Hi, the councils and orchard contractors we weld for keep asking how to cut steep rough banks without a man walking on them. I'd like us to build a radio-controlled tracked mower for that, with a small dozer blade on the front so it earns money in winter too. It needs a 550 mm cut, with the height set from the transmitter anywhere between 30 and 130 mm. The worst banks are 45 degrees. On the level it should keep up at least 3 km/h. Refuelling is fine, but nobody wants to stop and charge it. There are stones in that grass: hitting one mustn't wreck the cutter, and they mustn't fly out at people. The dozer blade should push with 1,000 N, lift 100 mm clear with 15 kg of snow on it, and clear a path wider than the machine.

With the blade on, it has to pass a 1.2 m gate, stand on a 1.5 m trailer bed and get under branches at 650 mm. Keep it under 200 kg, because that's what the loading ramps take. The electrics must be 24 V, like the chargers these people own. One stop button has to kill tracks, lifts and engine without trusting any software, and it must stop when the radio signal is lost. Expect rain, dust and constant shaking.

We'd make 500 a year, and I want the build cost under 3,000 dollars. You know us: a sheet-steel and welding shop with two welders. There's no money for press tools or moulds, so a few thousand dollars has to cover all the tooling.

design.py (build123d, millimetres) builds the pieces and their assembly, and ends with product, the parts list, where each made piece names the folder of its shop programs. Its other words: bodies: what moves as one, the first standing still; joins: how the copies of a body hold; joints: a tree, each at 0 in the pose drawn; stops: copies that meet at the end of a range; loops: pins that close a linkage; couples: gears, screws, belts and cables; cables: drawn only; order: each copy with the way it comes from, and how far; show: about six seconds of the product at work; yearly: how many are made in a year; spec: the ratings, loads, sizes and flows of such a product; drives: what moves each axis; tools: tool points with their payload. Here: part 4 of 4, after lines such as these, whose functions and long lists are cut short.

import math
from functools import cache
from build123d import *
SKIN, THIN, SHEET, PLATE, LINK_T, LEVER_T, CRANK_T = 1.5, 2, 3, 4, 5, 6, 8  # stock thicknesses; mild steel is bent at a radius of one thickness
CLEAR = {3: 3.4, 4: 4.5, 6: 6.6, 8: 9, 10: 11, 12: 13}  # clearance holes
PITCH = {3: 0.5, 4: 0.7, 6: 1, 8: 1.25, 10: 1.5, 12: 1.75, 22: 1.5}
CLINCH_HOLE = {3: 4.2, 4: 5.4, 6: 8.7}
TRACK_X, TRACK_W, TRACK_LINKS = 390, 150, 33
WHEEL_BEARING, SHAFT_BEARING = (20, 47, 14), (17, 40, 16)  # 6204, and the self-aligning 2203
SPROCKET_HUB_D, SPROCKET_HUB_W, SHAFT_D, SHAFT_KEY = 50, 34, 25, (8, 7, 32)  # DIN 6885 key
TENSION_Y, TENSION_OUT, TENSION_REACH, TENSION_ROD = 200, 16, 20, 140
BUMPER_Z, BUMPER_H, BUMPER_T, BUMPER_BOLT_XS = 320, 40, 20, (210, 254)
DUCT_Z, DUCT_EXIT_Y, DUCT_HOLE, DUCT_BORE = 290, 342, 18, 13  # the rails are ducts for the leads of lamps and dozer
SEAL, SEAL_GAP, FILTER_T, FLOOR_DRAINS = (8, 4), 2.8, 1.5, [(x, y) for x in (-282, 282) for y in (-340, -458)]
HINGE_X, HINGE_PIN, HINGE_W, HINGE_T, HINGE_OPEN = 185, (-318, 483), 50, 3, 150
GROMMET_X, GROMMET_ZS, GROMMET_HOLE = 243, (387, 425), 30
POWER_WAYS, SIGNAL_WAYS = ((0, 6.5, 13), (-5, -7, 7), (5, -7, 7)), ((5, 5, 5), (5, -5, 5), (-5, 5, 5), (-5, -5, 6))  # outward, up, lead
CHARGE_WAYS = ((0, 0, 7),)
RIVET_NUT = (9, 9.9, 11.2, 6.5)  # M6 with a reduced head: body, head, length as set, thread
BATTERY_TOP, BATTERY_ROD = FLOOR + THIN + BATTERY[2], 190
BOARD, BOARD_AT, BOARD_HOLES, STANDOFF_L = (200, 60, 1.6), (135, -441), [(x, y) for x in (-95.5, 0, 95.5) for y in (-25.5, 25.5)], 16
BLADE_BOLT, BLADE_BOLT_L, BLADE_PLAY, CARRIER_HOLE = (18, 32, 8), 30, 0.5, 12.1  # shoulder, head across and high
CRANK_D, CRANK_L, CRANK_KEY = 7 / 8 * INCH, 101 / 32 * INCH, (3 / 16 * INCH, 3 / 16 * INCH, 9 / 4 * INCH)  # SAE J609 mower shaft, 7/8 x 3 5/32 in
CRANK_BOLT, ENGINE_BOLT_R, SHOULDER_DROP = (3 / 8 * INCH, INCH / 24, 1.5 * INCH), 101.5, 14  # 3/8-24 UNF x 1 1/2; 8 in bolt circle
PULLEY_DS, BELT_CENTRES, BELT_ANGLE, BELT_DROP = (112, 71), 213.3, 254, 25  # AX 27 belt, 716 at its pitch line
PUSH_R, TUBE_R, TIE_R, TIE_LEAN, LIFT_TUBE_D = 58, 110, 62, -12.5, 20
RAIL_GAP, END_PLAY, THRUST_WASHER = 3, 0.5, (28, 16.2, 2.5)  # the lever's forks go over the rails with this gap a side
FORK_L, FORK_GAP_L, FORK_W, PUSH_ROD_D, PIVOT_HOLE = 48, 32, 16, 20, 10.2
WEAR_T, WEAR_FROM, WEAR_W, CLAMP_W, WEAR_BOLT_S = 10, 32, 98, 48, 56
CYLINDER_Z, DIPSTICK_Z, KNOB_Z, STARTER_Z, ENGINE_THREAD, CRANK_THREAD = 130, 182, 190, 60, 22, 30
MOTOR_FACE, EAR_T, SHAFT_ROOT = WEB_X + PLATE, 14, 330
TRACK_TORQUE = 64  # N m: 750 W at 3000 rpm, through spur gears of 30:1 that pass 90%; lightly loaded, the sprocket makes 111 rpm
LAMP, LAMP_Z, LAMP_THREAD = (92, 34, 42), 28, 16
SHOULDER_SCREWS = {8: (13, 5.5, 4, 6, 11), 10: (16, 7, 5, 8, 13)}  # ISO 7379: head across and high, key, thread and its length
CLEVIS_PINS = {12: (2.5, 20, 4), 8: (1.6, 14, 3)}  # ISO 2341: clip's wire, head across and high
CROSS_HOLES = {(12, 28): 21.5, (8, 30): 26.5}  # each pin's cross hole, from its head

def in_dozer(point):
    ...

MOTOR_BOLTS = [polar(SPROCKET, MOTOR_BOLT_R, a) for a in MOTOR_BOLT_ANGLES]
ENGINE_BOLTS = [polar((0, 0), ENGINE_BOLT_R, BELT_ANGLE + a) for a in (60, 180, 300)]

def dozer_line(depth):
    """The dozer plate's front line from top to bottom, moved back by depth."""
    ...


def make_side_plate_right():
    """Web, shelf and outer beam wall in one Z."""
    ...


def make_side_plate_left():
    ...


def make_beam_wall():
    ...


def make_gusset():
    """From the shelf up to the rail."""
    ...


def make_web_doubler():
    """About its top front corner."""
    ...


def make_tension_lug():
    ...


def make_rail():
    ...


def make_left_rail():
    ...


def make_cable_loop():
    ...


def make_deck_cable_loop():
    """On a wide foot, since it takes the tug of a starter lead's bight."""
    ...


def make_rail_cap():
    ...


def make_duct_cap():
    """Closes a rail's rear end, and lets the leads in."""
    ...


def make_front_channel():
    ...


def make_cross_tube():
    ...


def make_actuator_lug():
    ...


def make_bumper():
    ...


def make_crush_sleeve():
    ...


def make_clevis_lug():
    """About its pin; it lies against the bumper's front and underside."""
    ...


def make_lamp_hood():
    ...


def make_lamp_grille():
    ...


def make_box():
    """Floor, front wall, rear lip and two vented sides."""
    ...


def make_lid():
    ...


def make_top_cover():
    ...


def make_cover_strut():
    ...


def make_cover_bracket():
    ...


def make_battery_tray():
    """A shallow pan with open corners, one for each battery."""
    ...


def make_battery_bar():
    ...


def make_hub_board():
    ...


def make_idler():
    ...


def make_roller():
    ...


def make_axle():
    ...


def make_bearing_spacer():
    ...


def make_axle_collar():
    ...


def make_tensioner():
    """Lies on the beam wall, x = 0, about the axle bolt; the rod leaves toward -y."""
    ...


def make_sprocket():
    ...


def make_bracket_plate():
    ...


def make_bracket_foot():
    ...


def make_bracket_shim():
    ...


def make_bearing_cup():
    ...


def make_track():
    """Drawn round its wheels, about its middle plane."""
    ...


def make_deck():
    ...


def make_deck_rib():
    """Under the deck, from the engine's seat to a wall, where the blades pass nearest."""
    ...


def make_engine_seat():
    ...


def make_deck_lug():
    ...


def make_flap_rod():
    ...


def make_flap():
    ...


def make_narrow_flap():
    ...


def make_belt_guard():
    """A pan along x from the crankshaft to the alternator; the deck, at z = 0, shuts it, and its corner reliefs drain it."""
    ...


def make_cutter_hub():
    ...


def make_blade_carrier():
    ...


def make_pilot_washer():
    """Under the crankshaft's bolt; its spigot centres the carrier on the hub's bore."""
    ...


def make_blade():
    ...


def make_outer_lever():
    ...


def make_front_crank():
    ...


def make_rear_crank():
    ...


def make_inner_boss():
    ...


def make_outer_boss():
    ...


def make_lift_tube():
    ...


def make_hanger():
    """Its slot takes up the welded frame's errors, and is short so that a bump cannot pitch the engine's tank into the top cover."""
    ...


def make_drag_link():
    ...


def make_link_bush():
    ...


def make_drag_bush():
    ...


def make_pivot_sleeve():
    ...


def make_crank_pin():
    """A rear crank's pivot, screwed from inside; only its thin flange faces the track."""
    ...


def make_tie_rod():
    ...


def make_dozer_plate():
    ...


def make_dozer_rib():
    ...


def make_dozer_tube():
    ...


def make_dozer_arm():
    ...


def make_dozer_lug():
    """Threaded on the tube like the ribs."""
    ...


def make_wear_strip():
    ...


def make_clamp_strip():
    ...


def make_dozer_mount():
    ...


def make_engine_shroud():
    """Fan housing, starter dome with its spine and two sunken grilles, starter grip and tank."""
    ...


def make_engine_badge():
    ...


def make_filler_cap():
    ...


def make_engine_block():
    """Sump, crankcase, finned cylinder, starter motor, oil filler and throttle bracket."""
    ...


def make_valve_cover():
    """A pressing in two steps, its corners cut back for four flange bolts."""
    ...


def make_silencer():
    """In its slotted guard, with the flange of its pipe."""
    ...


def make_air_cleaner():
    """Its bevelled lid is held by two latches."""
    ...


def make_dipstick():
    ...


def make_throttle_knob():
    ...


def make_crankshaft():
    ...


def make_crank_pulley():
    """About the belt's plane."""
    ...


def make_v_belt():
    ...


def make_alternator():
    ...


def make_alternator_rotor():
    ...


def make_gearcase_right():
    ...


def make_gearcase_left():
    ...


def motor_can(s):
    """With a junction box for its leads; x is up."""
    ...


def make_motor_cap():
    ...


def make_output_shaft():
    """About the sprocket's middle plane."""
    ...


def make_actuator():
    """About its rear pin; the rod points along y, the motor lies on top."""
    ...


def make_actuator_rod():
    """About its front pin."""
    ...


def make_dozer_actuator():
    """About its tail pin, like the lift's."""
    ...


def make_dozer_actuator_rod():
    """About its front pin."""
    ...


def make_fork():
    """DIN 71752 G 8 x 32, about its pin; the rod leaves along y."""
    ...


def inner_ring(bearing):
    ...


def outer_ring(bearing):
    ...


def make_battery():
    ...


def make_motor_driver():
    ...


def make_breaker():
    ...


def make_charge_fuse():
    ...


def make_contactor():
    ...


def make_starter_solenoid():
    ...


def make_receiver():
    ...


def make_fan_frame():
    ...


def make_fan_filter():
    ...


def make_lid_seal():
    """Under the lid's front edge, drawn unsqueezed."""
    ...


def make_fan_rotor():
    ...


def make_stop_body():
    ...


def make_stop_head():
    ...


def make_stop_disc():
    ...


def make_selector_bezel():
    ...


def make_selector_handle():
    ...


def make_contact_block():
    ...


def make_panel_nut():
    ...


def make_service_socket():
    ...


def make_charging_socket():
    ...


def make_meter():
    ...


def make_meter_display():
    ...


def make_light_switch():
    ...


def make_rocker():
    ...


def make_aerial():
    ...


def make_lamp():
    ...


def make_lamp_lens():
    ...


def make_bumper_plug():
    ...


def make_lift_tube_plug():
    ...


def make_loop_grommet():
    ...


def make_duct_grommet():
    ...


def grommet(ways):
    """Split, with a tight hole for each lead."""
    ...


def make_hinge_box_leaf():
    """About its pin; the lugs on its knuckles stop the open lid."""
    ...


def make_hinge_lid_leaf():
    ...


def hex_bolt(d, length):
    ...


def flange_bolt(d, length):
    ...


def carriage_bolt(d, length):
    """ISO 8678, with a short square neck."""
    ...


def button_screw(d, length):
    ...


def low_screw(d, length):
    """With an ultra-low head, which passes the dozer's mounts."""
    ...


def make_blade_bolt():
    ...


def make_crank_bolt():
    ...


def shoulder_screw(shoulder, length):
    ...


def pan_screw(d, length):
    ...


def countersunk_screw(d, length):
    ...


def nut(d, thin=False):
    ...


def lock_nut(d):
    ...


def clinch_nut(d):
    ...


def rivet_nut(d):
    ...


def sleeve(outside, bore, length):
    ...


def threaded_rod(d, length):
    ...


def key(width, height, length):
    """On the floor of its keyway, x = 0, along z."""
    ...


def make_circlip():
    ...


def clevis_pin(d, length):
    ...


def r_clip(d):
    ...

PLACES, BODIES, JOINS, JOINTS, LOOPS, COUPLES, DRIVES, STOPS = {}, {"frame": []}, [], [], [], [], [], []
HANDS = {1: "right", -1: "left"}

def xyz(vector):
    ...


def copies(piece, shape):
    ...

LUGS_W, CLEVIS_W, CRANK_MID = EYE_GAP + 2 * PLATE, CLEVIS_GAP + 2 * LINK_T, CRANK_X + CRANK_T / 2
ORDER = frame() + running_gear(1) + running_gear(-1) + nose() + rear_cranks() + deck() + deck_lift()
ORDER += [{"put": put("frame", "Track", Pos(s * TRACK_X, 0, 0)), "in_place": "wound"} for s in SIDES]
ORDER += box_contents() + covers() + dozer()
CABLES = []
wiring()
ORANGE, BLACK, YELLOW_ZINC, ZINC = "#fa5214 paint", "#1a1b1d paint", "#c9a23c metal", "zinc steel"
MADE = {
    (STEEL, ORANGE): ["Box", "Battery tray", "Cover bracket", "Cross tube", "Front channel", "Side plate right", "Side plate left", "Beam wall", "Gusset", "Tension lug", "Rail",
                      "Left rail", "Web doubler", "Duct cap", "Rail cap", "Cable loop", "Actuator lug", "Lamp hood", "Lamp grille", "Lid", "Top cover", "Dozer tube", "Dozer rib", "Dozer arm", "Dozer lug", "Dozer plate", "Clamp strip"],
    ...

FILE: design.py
def thread(d, start, end, male=False, pitch=None):
    return {"male": male, "d": d, "pitch": pitch or PITCH[d], "from": xyz(start), "to": xyz(end)}


def bought(name, material, finish, grams, *threads):
    return {"bought": name, "material": material, "finish": finish, "grams": grams, **({"threads": list(threads)} if threads else {})}


def bought_screw(piece):
    """A flanged screw, from its piece's name. The bolts have a locking patch, since everything shakes."""
    kind, size = piece.rsplit(" M", 1)
    d, length = map(int, size.split("x"))
    finish = {"Flange bolt": ZINC, "Pivot screw": ZINC, "Axle bolt": YELLOW_ZINC, "Bumper bolt": YELLOW_ZINC}.get(kind, "blackened steel")
    name = f"flanged button screw M{d} x {length}, class 10.9, ISO 7380-2" if "screw" in kind else f"hex flange bolt M{d} x {length}, class 8.8, DIN 6921, with locking patch"
    return bought(name, "steel", finish, round(0.0062 * d * d * (length + 2.5 * d)), thread(d, (0, 0, 0), (0, 0, -length), male=True))


ENGINE = "four-stroke petrol motor 224 cc 4.4 kW, vertical shaft 7/8 x 3 5/32 in, 1.2 L tank, automatic choke, 24 V electric starter"
ALTERNATOR, ACTUATOR = "alternator 28 V 1500 W with regulator and A pulley", "linear actuator 24 V 72 W 1500 N, stroke 50, self-locking, with end switches"
RAM = "linear actuator 24 V 96 W 4000 N, 5 mm/s, stroke 50, self-locking, with end switches"
LAMP_UNIT, FAN, HINGE = "LED work lamp 24 V 18 W", "fan 92 x 25, 24 V 2 W", f"stop hinge {HINGE_W} mm, {HINGE_OPEN} degrees"
STOP_BUTTON, SELECTOR = "emergency stop button 22 mm, 40 mm head, latching", "selector switch 22 mm, two positions"
METER, ROCKER = "battery meter 24 V 0.2 W, snap-in, waterproof", "rocker switch 24 V 10 A, snap-in, waterproof"
PLASTIC, BARREL = "black plastic", thread(22, (0, 0, 0), (0, 0, -9), male=True)
# Pan and countersunk screws are set with thread locker.
STANDARD = {"Pan screw": "ISO7045", "Countersunk screw": "ISO10642", "Lock nut": "ISO10511", "Nut": "ISO4032", "Thin nut": "ISO4035",
            "Clinch nut": "CLINCH", "Washer": "ISO7089"}
PIECES = {name: {"folder": name.lower().replace(" ", "_"), "material": material, "finish": finish} for (material, finish), names in MADE.items() for name in names}
for piece in PLACES:
    kind = piece.rsplit(" ", 1)[0]
    if kind in STANDARD:
        PIECES[piece] = {"bought": piece.replace(kind, STANDARD[kind])}
    elif kind in ("Flange bolt", "Axle bolt", "Bumper bolt", "Black bolt", "Button screw", "Pivot screw"):
        PIECES[piece] = bought_screw(piece)
for s, hand in HANDS.items():
    motor = f"brushless gear motor 24 V 750 W 3000 rpm, 30:1 spur gearbox, spring brake, {hand} hand"
    PIECES |= {
        f"Gearcase {hand}": bought(motor, "aluminium", "aluminium", 2300, *[thread(8, (s * MOTOR_FACE, *p), (s * (MOTOR_FACE + EAR_T), *p)) for p in MOTOR_BOLTS]),
        f"Motor can {hand}": bought(motor, "steel", BLACK, 2900),
        f"Motor cap {hand}": bought(motor, "aluminium", "aluminium", 500),
        f"Output shaft {hand}": bought(motor, "steel", "steel", 410),
    }
for kind, size, sizes, grams in (("sealed", 6204, WHEEL_BEARING, 106), ("sealed self-aligning", 2203, SHAFT_BEARING, 88)):
    for ring, share in (("Inner", 0.3), ("Outer", 0.7)):
        PIECES[f"{ring} ring {size}"] = bought("{} ball bearing {}-2RS, {} x {} x {}".format(kind, size, *sizes), "bearing steel 100Cr6", "steel", round(share * grams))
for (d, length), hole_at in CROSS_HOLES.items():
    PIECES[f"Clevis pin {d}x{length}"] = bought(f"clevis pin ISO2341 B {d} x {length}, cross hole at {hole_at}, zinc-plated", "steel", ZINC, round(0.0062 * d * d * (length + d)))
for d, (wire, *_) in CLEVIS_PINS.items():
    PIECES[f"R clip {d}"] = bought(f"R-clip {wire} mm, DIN11024, zinc-plated", "spring steel", ZINC, round(0.24 * wire ** 3, 1))
for shoulder, length, grams in ((8, FORK_W, 13), (10, CLEVIS_W, 39)):
    d, tail = SHOULDER_SCREWS[shoulder][-2:]
    shank = thread(d, (0, 0, -length), (0, 0, -length - tail), male=True)
    PIECES[f"Shoulder screw {shoulder}x{length}"] = bought(f"socket shoulder screw {shoulder} x {length} with M{d} end, ISO 7379", "steel", YELLOW_ZINC, grams, shank)
PIECES["Nut M10"]["finish"] = YELLOW_ZINC
PIECES |= {
    "Track": bought(f"rubber track {TRACK_W} x 60 x {TRACK_LINKS}, steel-corded belt", "rubber", "#26282b rubber", 8500),
    "Engine block": bought(ENGINE, "aluminium", "#55585c paint", 9400, *[thread(8, (x, y, 0), (x, y, ENGINE_THREAD)) for x, y in ENGINE_BOLTS]),
    "Engine shroud": bought(ENGINE, "PP", PLASTIC, 2000),
    "Engine badge": bought(ENGINE, "PP", "#f2b216 plastic", 40),
    "Filler cap": bought(ENGINE, "PP", PLASTIC, 40),
    "Valve cover": bought(ENGINE, "aluminium", "aluminium", 150),
    "Silencer": bought(ENGINE, "steel", BLACK, 900),
    "Air cleaner": bought(ENGINE, "PP", PLASTIC, 400),
    "Dipstick": bought(ENGINE, "PA6", "#f2b216 plastic", 20),
    "Throttle knob": bought(ENGINE, "PP", PLASTIC, 15),
    "Crankshaft": bought(ENGINE, "steel", "steel", 550, thread(CRANK_BOLT[0], (0, 0, -CRANK_L), (0, 0, CRANK_THREAD - CRANK_L), pitch=CRANK_BOLT[1])),
    "Crank bolt": bought("hex bolt 3/8-24 UNF x 1 1/2 in, grade 8, with locking patch", "steel", YELLOW_ZINC, 30, thread(CRANK_BOLT[0], (0, 0, -8), (0, 0, -CRANK_BOLT[2]), True, CRANK_BOLT[1])),
    "Blade bolt M12x30": bought("mower blade bolt M12 x 30 with an 18 x 4.5 shoulder, class 10.9", "steel", "blackened steel", 56, thread(12, (0, 0, -9), (0, 0, -BLADE_BOLT_L), male=True)),
    "Low screw M6x16": bought("ultra-low head socket screw M6 x 16, with locking patch", "steel", "blackened steel", 4, thread(6, (0, 0, 0), (0, 0, -16), male=True)),
    "Thrust washer": bought("thrust washer {} x {} x {}".format(*THRUST_WASHER), "PA6", PLASTIC, 1.2),
    "Crank pulley": bought(f"V pulley SPA {PULLEY_DS[0]}, bore 7/8 in with 3/16 in keyway", "cast iron", "blackened steel", 900),
    "V belt": bought("cogged V-belt AX 27", "rubber", "black rubber", 75),
    "Alternator": bought(ALTERNATOR, "aluminium", "aluminium", 3500),
    "Alternator rotor": bought(ALTERNATOR, "steel", ZINC, 630),
    "Actuator": bought(ACTUATOR, "aluminium", "aluminium", 850),
    "Actuator rod": bought(ACTUATOR, "stainless steel", "stainless steel", 200),
    "Dozer actuator": bought(RAM, "aluminium", "aluminium", 1100),
    "Dozer actuator rod": bought(RAM, "stainless steel", "stainless steel", 280),
    "Fork": bought("fork end DIN 71752 G 8 x 32", "steel", ZINC, 52, thread(8, (0, FORK_L, 0), (0, FORK_GAP_L, 0))),
    "Pin bolt M8x75": bought("hex bolt M8 x 75, class 8.8, DIN 931", "steel", YELLOW_ZINC, 34, thread(8, (0, 0, -53), (0, 0, -75), male=True)),
    "Carriage bolt M8x30": bought("carriage bolt M8 x 30, short square neck, class 8.8, ISO 8678", "steel", ZINC, 17, thread(8, (0, 0, -4), (0, 0, -30), male=True)),
    "Rivet nut M6": bought("steel rivet nut M6 with a reduced head, as set in a 3 mm wall", "steel", ZINC, 3.4, thread(6, (0, 0, RIVET_NUT[3] - RIVET_NUT[2]), (0, 0, -RIVET_NUT[2]))),
    "Strip spacer": bought(f"steel spacer {WEAR_T} x {CLEAR[6]} x {WEAR_T}", "steel", ZINC, 3.5),
    "Tension rod": {"bought": f"ROD M10x{TENSION_ROD}", "finish": YELLOW_ZINC},
    "Standoff": {"bought": f"STANDOFF M3x{STANDOFF_L}"},
    "Sprocket key": bought("round-ended key {} x {} x {}, DIN 6885".format(*SHAFT_KEY), "steel C45", "steel", 13),
    "Crank key": bought("round-ended key 3/16 x 3/16 x 2 1/4 in, ANSI B17.1", "steel C45", "steel", 10),
    "Circlip": {**bought("circlip DIN 471 25 x 1.2", "spring steel", "blackened steel", 2), "flexible": True},
    "Battery rod": {"bought": f"ROD M6x{BATTERY_ROD}"},
    "Battery": bought("sealed lead battery 12 V 20 Ah", "ABS", PLASTIC, 5700),
    "Motor driver": bought("two-channel brushless motor driver 24 V 2 x 80 A with brake outputs", "aluminium", "aluminium", 800),
    "Breaker": bought("circuit breaker 160 A, resettable fuse", "PA6", PLASTIC, 150),
    "Charge fuse": bought("covered bolt-down fuse holder with 60 A fuse, 32 V", "PA6", PLASTIC, 45),
    "Contactor": bought("DC contactor 200 A continuous, coil 24 V 6 W", "PA6", PLASTIC, 400),
    "Starter solenoid": bought("starter relay 150 A, coil 24 V", "steel", ZINC, 170),
    "Receiver": bought("radio receiver 2.4 GHz, 10 channels, 5 V 0.3 W", "ABS", PLASTIC, 20),
    "Aerial": bought("stub aerial 2.4 GHz, M12 foot", "ABS", PLASTIC, 25, thread(12, (0, 0, 0), (0, 0, -12), male=True)),
    "Fan frame": bought(FAN, "PBT", PLASTIC, 55),
    "Fan rotor": bought(FAN, "PBT", PLASTIC, 40),
    "Fan filter": bought("mesh filter for a 92 mm frame", "PP", PLASTIC, 6),
    "Lid seal": bought("self-adhesive EPDM foam strip {} x {}".format(*SEAL), "foam", "black rubber", 4),
    "Stop body": bought(STOP_BUTTON, "zinc", "chrome", 35, BARREL),
    "Stop head": bought(STOP_BUTTON, "PA6", "#e0201c plastic", 12),
    "Stop disc": bought("yellow legend disc 62 mm", "ABS", "#f5d90a plastic", 3),
    "Selector bezel": bought(SELECTOR, "zinc", "chrome", 35, BARREL),
    "Selector handle": bought(SELECTOR, "PA6", PLASTIC, 5),
    "Contact block": bought("switch contact block 24 V 6 A, two poles", "PA6", "#3c7a46 plastic", 20),
    "Panel nut": bought("panel nut M22 x 1.5", "PA6", PLASTIC, 2, thread(22, (0, 0, 0), (0, 0, 5))),
    "Service socket": bought("round panel socket 22 mm, 24 V 2 A", "PA6", "#4a1512 plastic", 15, BARREL),
    "Charging socket": bought("capped charging socket 22 mm, 24 V 10 A", "PA6", "#f2c416 plastic", 25, BARREL),
    "Meter": bought(METER, "ABS", PLASTIC, 25),
    "Meter display": bought(METER, "glass", "#35565a plastic", 3),
    "Light switch": bought(ROCKER, "PA6", "#8c1410 plastic", 8),
    "Rocker": bought(ROCKER, "PC", "#e0201c plastic", 2),
    "Lamp": bought(LAMP_UNIT, "aluminium", BLACK, 190, thread(6, (0, 0, 0), (0, 0, LAMP_THREAD))),
    "Lamp lens": bought(LAMP_UNIT, "PC", "clear", 12),
    "Loop grommet": bought("oval rubber grommet, 11 x 16 slot, 3 mm sheet", "rubber", "black rubber", 0.4),
    "Power grommet": bought(f"split rubber grommet with cord grip for three leads, {GROMMET_HOLE} mm hole, 2 mm sheet", "rubber", "black rubber", 6),
    "Charge grommet": bought(f"split rubber grommet with cord grip for one lead, {GROMMET_HOLE} mm hole, 2 mm sheet", "rubber", "black rubber", 6),
    "Duct grommet": bought(f"rubber grommet, {DUCT_HOLE} mm hole, {DUCT_BORE} mm bore, 3 mm sheet", "rubber", "black rubber", 1.3),
    "Signal grommet": bought(f"split rubber grommet with cord grip for four leads, {GROMMET_HOLE} mm hole, 2 mm sheet", "rubber", "black rubber", 6),
    "Bumper plug": bought(f"ribbed end plug for {BUMPER_H} x {BUMPER_T} x {SHEET} tube", "LDPE", PLASTIC, 6),
    "Lift tube plug": bought(f"ribbed end plug for {LIFT_TUBE_D} mm round tube", "LDPE", PLASTIC, 2),
    "Hinge box leaf": bought(HINGE, "zinc", BLACK, 32),
    "Hinge lid leaf": bought(HINGE, "zinc", BLACK, 36),
}

if __name__ == "__main__":
    assembly = Compound(children=[
        *copies("Box", make_box()),  # Box
        *copies("Standoff", sleeve(CLINCH_HOLE[3], 3, STANDOFF_L)),  # Standoff
        *copies("Cover bracket", make_cover_bracket()),  # Cover bracket
        *copies("Cross tube", make_cross_tube()),  # Cross tube
        *copies("Front channel", make_front_channel()),  # Front channel
        *copies("Battery tray", make_battery_tray()),  # Battery tray
        *copies("Side plate right", make_side_plate_right()),  # Side plate right
        *copies("Beam wall", make_beam_wall()),  # Beam wall
        *copies("Gusset", make_gusset()),  # Gusset
        *copies("Tension lug", make_tension_lug()),  # Tension lug
        *copies("Rail", make_rail()),  # Rail
        *copies("Left rail", make_left_rail()),  # Left rail
        *copies("Web doubler", make_web_doubler()),  # Web doubler
        *copies("Duct cap", make_duct_cap()),  # Duct cap
        *copies("Rail cap", make_rail_cap()),  # Rail cap
        *copies("Actuator lug", make_actuator_lug()),  # Actuator lug
        *copies("Cable loop", make_cable_loop()),  # Cable loop
        *copies("Side plate left", make_side_plate_left()),  # Side plate left
        *copies("Loop grommet", make_loop_grommet()),  # Loop grommet
        *copies("Duct grommet", make_duct_grommet()),  # Duct grommet
        *copies("Gearcase right", make_gearcase_right()),  # Gearcase right
        *copies("Motor can right", motor_can(1)),  # Motor can right
        *copies("Motor cap right", make_motor_cap()),  # Motor cap right
        *copies("Output shaft right", make_output_shaft()),  # Output shaft right
        *copies("Sprocket key", key(*SHAFT_KEY)),  # Sprocket key
        *copies("Sprocket", make_sprocket()),  # Sprocket
        *copies("Circlip", make_circlip()),  # Circlip
        *copies("Bracket foot", make_bracket_foot()),  # Bracket foot
        *copies("Bracket shim", make_bracket_shim()),  # Bracket shim
        *copies("Bracket plate", make_bracket_plate()),  # Bracket plate
        *copies("Bearing cup", make_bearing_cup()),  # Bearing cup
        *copies("Inner ring 2203", inner_ring(SHAFT_BEARING)),  # Inner ring 2203
        *copies("Outer ring 2203", outer_ring(SHAFT_BEARING)),  # Outer ring 2203
        *copies("Roller", make_roller()),  # Roller
        *copies("Inner ring 6204", inner_ring(WHEEL_BEARING)),  # Inner ring 6204
        *copies("Outer ring 6204", outer_ring(WHEEL_BEARING)),  # Outer ring 6204
        *copies("Bearing spacer", make_bearing_spacer()),  # Bearing spacer
        *copies("Axle", make_axle()),  # Axle
        *copies("Axle collar", make_axle_collar()),  # Axle collar
        *copies("Idler", make_idler()),  # Idler
        *copies("Tensioner", make_tensioner()),  # Tensioner
        *copies("Tension rod", threaded_rod(10, TENSION_ROD)),  # Tension rod
        *copies("Gearcase left", make_gearcase_left()),  # Gearcase left
        *copies("Motor can left", motor_can(-1)),  # Motor can left
        *copies("Motor cap left", make_motor_cap()),  # Motor cap left
        *copies("Output shaft left", make_output_shaft()),  # Output shaft left
        *copies("Dozer mount", make_dozer_mount()),  # Dozer mount
        *copies("Lamp", make_lamp()),  # Lamp
        *copies("Lamp lens", make_lamp_lens()),  # Lamp lens
        *copies("Lamp hood", make_lamp_hood()),  # Lamp hood
        *copies("Lamp grille", make_lamp_grille()),  # Lamp grille
        *copies("Bumper", make_bumper()),  # Bumper
        *copies("Clevis lug", make_clevis_lug()),  # Clevis lug
        *copies("Crush sleeve", make_crush_sleeve()),  # Crush sleeve
        *copies("Bumper plug", make_bumper_plug()),  # Bumper plug
        *copies("Deck", make_deck()),  # Deck
        *copies("Deck rib", make_deck_rib()),  # Deck rib
        *copies("Engine seat", make_engine_seat()),  # Engine seat
        *copies("Deck lug", make_deck_lug()),  # Deck lug
        *copies("Deck cable loop", make_deck_cable_loop()),  # Deck cable loop
        *copies("Engine block", make_engine_block()),  # Engine block
        *copies("Engine shroud", make_engine_shroud()),  # Engine shroud
        *copies("Engine badge", make_engine_badge()),  # Engine badge
        *copies("Filler cap", make_filler_cap()),  # Filler cap
        *copies("Valve cover", make_valve_cover()),  # Valve cover
        *copies("Silencer", make_silencer()),  # Silencer
        *copies("Air cleaner", make_air_cleaner()),  # Air cleaner
        *copies("Dipstick", make_dipstick()),  # Dipstick
        *copies("Throttle knob", make_throttle_knob()),  # Throttle knob
        *copies("Crankshaft", make_crankshaft()),  # Crankshaft
        *copies("Alternator", make_alternator()),  # Alternator
        *copies("Alternator rotor", make_alternator_rotor()),  # Alternator rotor
        *copies("Crank key", key(*CRANK_KEY)),  # Crank key
        *copies("Crank pulley", make_crank_pulley()),  # Crank pulley
        *copies("V belt", make_v_belt()),  # V belt
        *copies("Belt guard", make_belt_guard()),  # Belt guard
        *copies("Blade carrier", make_blade_carrier()),  # Blade carrier
        *copies("Cutter hub", make_cutter_hub()),  # Cutter hub
        *copies("Blade", make_blade()),  # Blade
        *copies("Pilot washer", make_pilot_washer()),  # Pilot washer
        *copies("Blade bolt M12x30", make_blade_bolt()),  # Blade bolt M12x30
        *copies("Crank bolt", make_crank_bolt()),  # Crank bolt
        *copies("Flap rod", make_flap_rod()),  # Flap rod
        *copies("Narrow flap", make_narrow_flap()),  # Narrow flap
        *copies("Flap", make_flap()),  # Flap
        *copies("Link bush", make_link_bush()),  # Link bush
        *copies("Drag bush", make_drag_bush()),  # Drag bush
        *copies("Drag link", make_drag_link()),  # Drag link
        *copies("Lift tube", make_lift_tube()),  # Lift tube
        *copies("Front crank", make_front_crank()),  # Front crank
        *copies("Outer lever", make_outer_lever()),  # Outer lever
        *copies("Inner boss", make_inner_boss()),  # Inner boss
        *copies("Outer boss", make_outer_boss()),  # Outer boss
        *copies("Pivot sleeve", make_pivot_sleeve()),  # Pivot sleeve
        *copies("Crank pin", make_crank_pin()),  # Crank pin
        *copies("Thrust washer", sleeve(*THRUST_WASHER)),  # Thrust washer
        *copies("Rear crank", make_rear_crank()),  # Rear crank
        *copies("Hanger", make_hanger()),  # Hanger
        *copies("Tie rod", make_tie_rod()),  # Tie rod
        *copies("Fork", make_fork()),  # Fork
        *copies("Shoulder screw 8x16", shoulder_screw(8, FORK_W)),  # Shoulder screw 8x16
        *copies("Actuator", make_actuator()),  # Actuator
        *copies("Actuator rod", make_actuator_rod()),  # Actuator rod
        *copies("Clevis pin 8x30", clevis_pin(8, 30)),  # Clevis pin 8x30
        *copies("R clip 8", r_clip(8)),  # R clip 8
        *copies("Lift tube plug", make_lift_tube_plug()),  # Lift tube plug
        *copies("Track", make_track()),  # Track
        *copies("Power grommet", grommet(POWER_WAYS)),  # Power grommet
        *copies("Signal grommet", grommet(SIGNAL_WAYS)),  # Signal grommet
        *copies("Charge grommet", grommet(CHARGE_WAYS)),  # Charge grommet
        *copies("Receiver", make_receiver()),  # Receiver
        *copies("Fan frame", make_fan_frame()),  # Fan frame
        *copies("Fan rotor", make_fan_rotor()),  # Fan rotor
        *copies("Fan filter", make_fan_filter()),  # Fan filter
        *copies("Motor driver", make_motor_driver()),  # Motor driver
        *copies("Breaker", make_breaker()),  # Breaker
        *copies("Charge fuse", make_charge_fuse()),  # Charge fuse
        *copies("Contactor", make_contactor()),  # Contactor
        *copies("Starter solenoid", make_starter_solenoid()),  # Starter solenoid
        *copies("Aerial", make_aerial()),  # Aerial
        *copies("Hub board", make_hub_board()),  # Hub board
        *copies("Battery", make_battery()),  # Battery
        *copies("Battery rod", threaded_rod(6, BATTERY_ROD)),  # Battery rod
        *copies("Battery bar", make_battery_bar()),  # Battery bar
        *copies("Hinge box leaf", make_hinge_box_leaf()),  # Hinge box leaf
        *copies("Hinge lid leaf", make_hinge_lid_leaf()),  # Hinge lid leaf
        *copies("Lid", make_lid()),  # Lid
        *copies("Lid seal", make_lid_seal()),  # Lid seal
        *copies("Stop disc", make_stop_disc()),  # Stop disc
        *copies("Stop body", make_stop_body()),  # Stop body
        *copies("Stop head", make_stop_head()),  # Stop head
        *copies("Panel nut", make_panel_nut()),  # Panel nut
        *copies("Contact block", make_contact_block()),  # Contact block
        *copies("Selector bezel", make_selector_bezel()),  # Selector bezel
        *copies("Selector handle", make_selector_handle()),  # Selector handle
        *copies("Service socket", make_service_socket()),  # Service socket
        *copies("Meter", make_meter()),  # Meter
        *copies("Meter display", make_meter_display()),  # Meter display
        *copies("Light switch", make_light_switch()),  # Light switch
        *copies("Rocker", make_rocker()),  # Rocker
        *copies("Cover strut", make_cover_strut()),  # Cover strut
        *copies("Top cover", make_top_cover()),  # Top cover
        *copies("Charging socket", make_charging_socket()),  # Charging socket
        *copies("Dozer tube", make_dozer_tube()),  # Dozer tube
        *copies("Dozer rib", make_dozer_rib()),  # Dozer rib
        *copies("Dozer arm", make_dozer_arm()),  # Dozer arm
        *copies("Dozer lug", make_dozer_lug()),  # Dozer lug
        *copies("Dozer plate", make_dozer_plate()),  # Dozer plate
        *copies("Wear strip", make_wear_strip()),  # Wear strip
        *copies("Strip spacer", sleeve(WEAR_T, CLEAR[6], WEAR_T)),  # Strip spacer
        *copies("Clamp strip", make_clamp_strip()),  # Clamp strip
        *copies("Clevis pin 12x28", clevis_pin(12, 28)),  # Clevis pin 12x28
        *copies("R clip 12", r_clip(12)),  # R clip 12
        *copies("Dozer actuator", make_dozer_actuator()),  # Dozer actuator
        *copies("Dozer actuator rod", make_dozer_actuator_rod()),  # Dozer actuator rod
        *copies("Shoulder screw 10x40", shoulder_screw(10, CLEVIS_W)),  # Shoulder screw 10x40
        *copies("Axle bolt M12x25", flange_bolt(12, 25)),  # Axle bolt M12x25
        *copies("Black bolt M6x20", flange_bolt(6, 20)),  # Black bolt M6x20
        *copies("Black bolt M8x12", flange_bolt(8, 12)),  # Black bolt M8x12
        *copies("Black bolt M8x16", flange_bolt(8, 16)),  # Black bolt M8x16
        *copies("Black bolt M8x20", flange_bolt(8, 20)),  # Black bolt M8x20
        *copies("Bumper bolt M10x40", flange_bolt(10, 40)),  # Bumper bolt M10x40
        *copies("Button screw M6x12", button_screw(6, 12)),  # Button screw M6x12
        *copies("Carriage bolt M8x30", carriage_bolt(8, 30)),  # Carriage bolt M8x30
        *copies("Clinch nut M4", clinch_nut(4)),  # Clinch nut M4
        *copies("Clinch nut M6", clinch_nut(6)),  # Clinch nut M6
        *copies("Countersunk screw M4x8", countersunk_screw(4, 8)),  # Countersunk screw M4x8
        *copies("Flange bolt M6x10", flange_bolt(6, 10)),  # Flange bolt M6x10
        *copies("Flange bolt M6x16", flange_bolt(6, 16)),  # Flange bolt M6x16
        *copies("Flange bolt M8x16", flange_bolt(8, 16)),  # Flange bolt M8x16
        *copies("Flange bolt M8x20", flange_bolt(8, 20)),  # Flange bolt M8x20
        *copies("Flange bolt M8x25", flange_bolt(8, 25)),  # Flange bolt M8x25
        *copies("Lock nut M10", lock_nut(10)),  # Lock nut M10
        *copies("Lock nut M12", lock_nut(12)),  # Lock nut M12
        *copies("Lock nut M4", lock_nut(4)),  # Lock nut M4
        *copies("Lock nut M6", lock_nut(6)),  # Lock nut M6
        *copies("Lock nut M8", lock_nut(8)),  # Lock nut M8

        *copies("Low screw M6x16", low_screw(6, 16)),  # Low screw M6x16
        *copies("Nut M10", nut(10)),  # Nut M10
        *copies("Nut M8", nut(8)),  # Nut M8
        *copies("Pan screw M3x6", pan_screw(3, 6)),  # Pan screw M3x6
        *copies("Pan screw M4x35", pan_screw(4, 35)),  # Pan screw M4x35
        *copies("Pan screw M4x8", pan_screw(4, 8)),  # Pan screw M4x8
        *copies("Pin bolt M8x75", hex_bolt(8, 75)),  # Pin bolt M8x75
        *copies("Pivot screw M10x75", button_screw(10, 75)),  # Pivot screw M10x75
        *copies("Rivet nut M6", rivet_nut(6)),  # Rivet nut M6
        *copies("Thin nut M12", nut(12, thin=True)),  # Thin nut M12
        *copies("Washer M12", sleeve(24, 13, 2.5)),  # Washer M12
    ])

product = {
    "name": "Radio-controlled tracked slope mower with dozer blade",
    "yearly": 500,
    "pieces": PIECES,
    "bodies": BODIES,
    "joins": JOINS,
    "joints": JOINTS,
    "loops": LOOPS,
    "couples": COUPLES,
    "stops": STOPS,
    "drives": DRIVES,
    "tools": [{"on": "Wear strip-1", "at": xyz((0, *in_dozer(dozer_line(0)[-1]))), "payload_kg": 15}],  # snow that lies on the blade, estimated
    "cables": CABLES,
    "order": ORDER,
    "show": [
        {"move": {"right lift": -25, "left lift": -25, "cutter": 1080}, "seconds": 1.2},
        {"move": {"cutter": 3240, "right track": 360, "left track": 360}, "seconds": 1.4, "steady": True},
        {"move": {"cutter": 4680, "right track": 540, "left track": 180, "dozer lift": 23}, "seconds": 1.2, "steady": True},
        {"move": {"cutter": 6120, "right track": 792, "left track": 432}, "seconds": 1, "steady": True},
        {"move": {"dozer lift": -16, "right lift": 14, "left lift": 14}, "seconds": 1.4},
    ],
    "spec": {
        "size": [1260, 1010, 513],
        "grams": 165000,
        "volts": 24,
        "loads": [{"on": "Dozer plate-1", "newtons": 1000, "way": [0, -1, 0]}, *[{"joint": f"{hand} track", "newton_metres": TRACK_TORQUE} for hand in HANDS.values()]],
    },
}
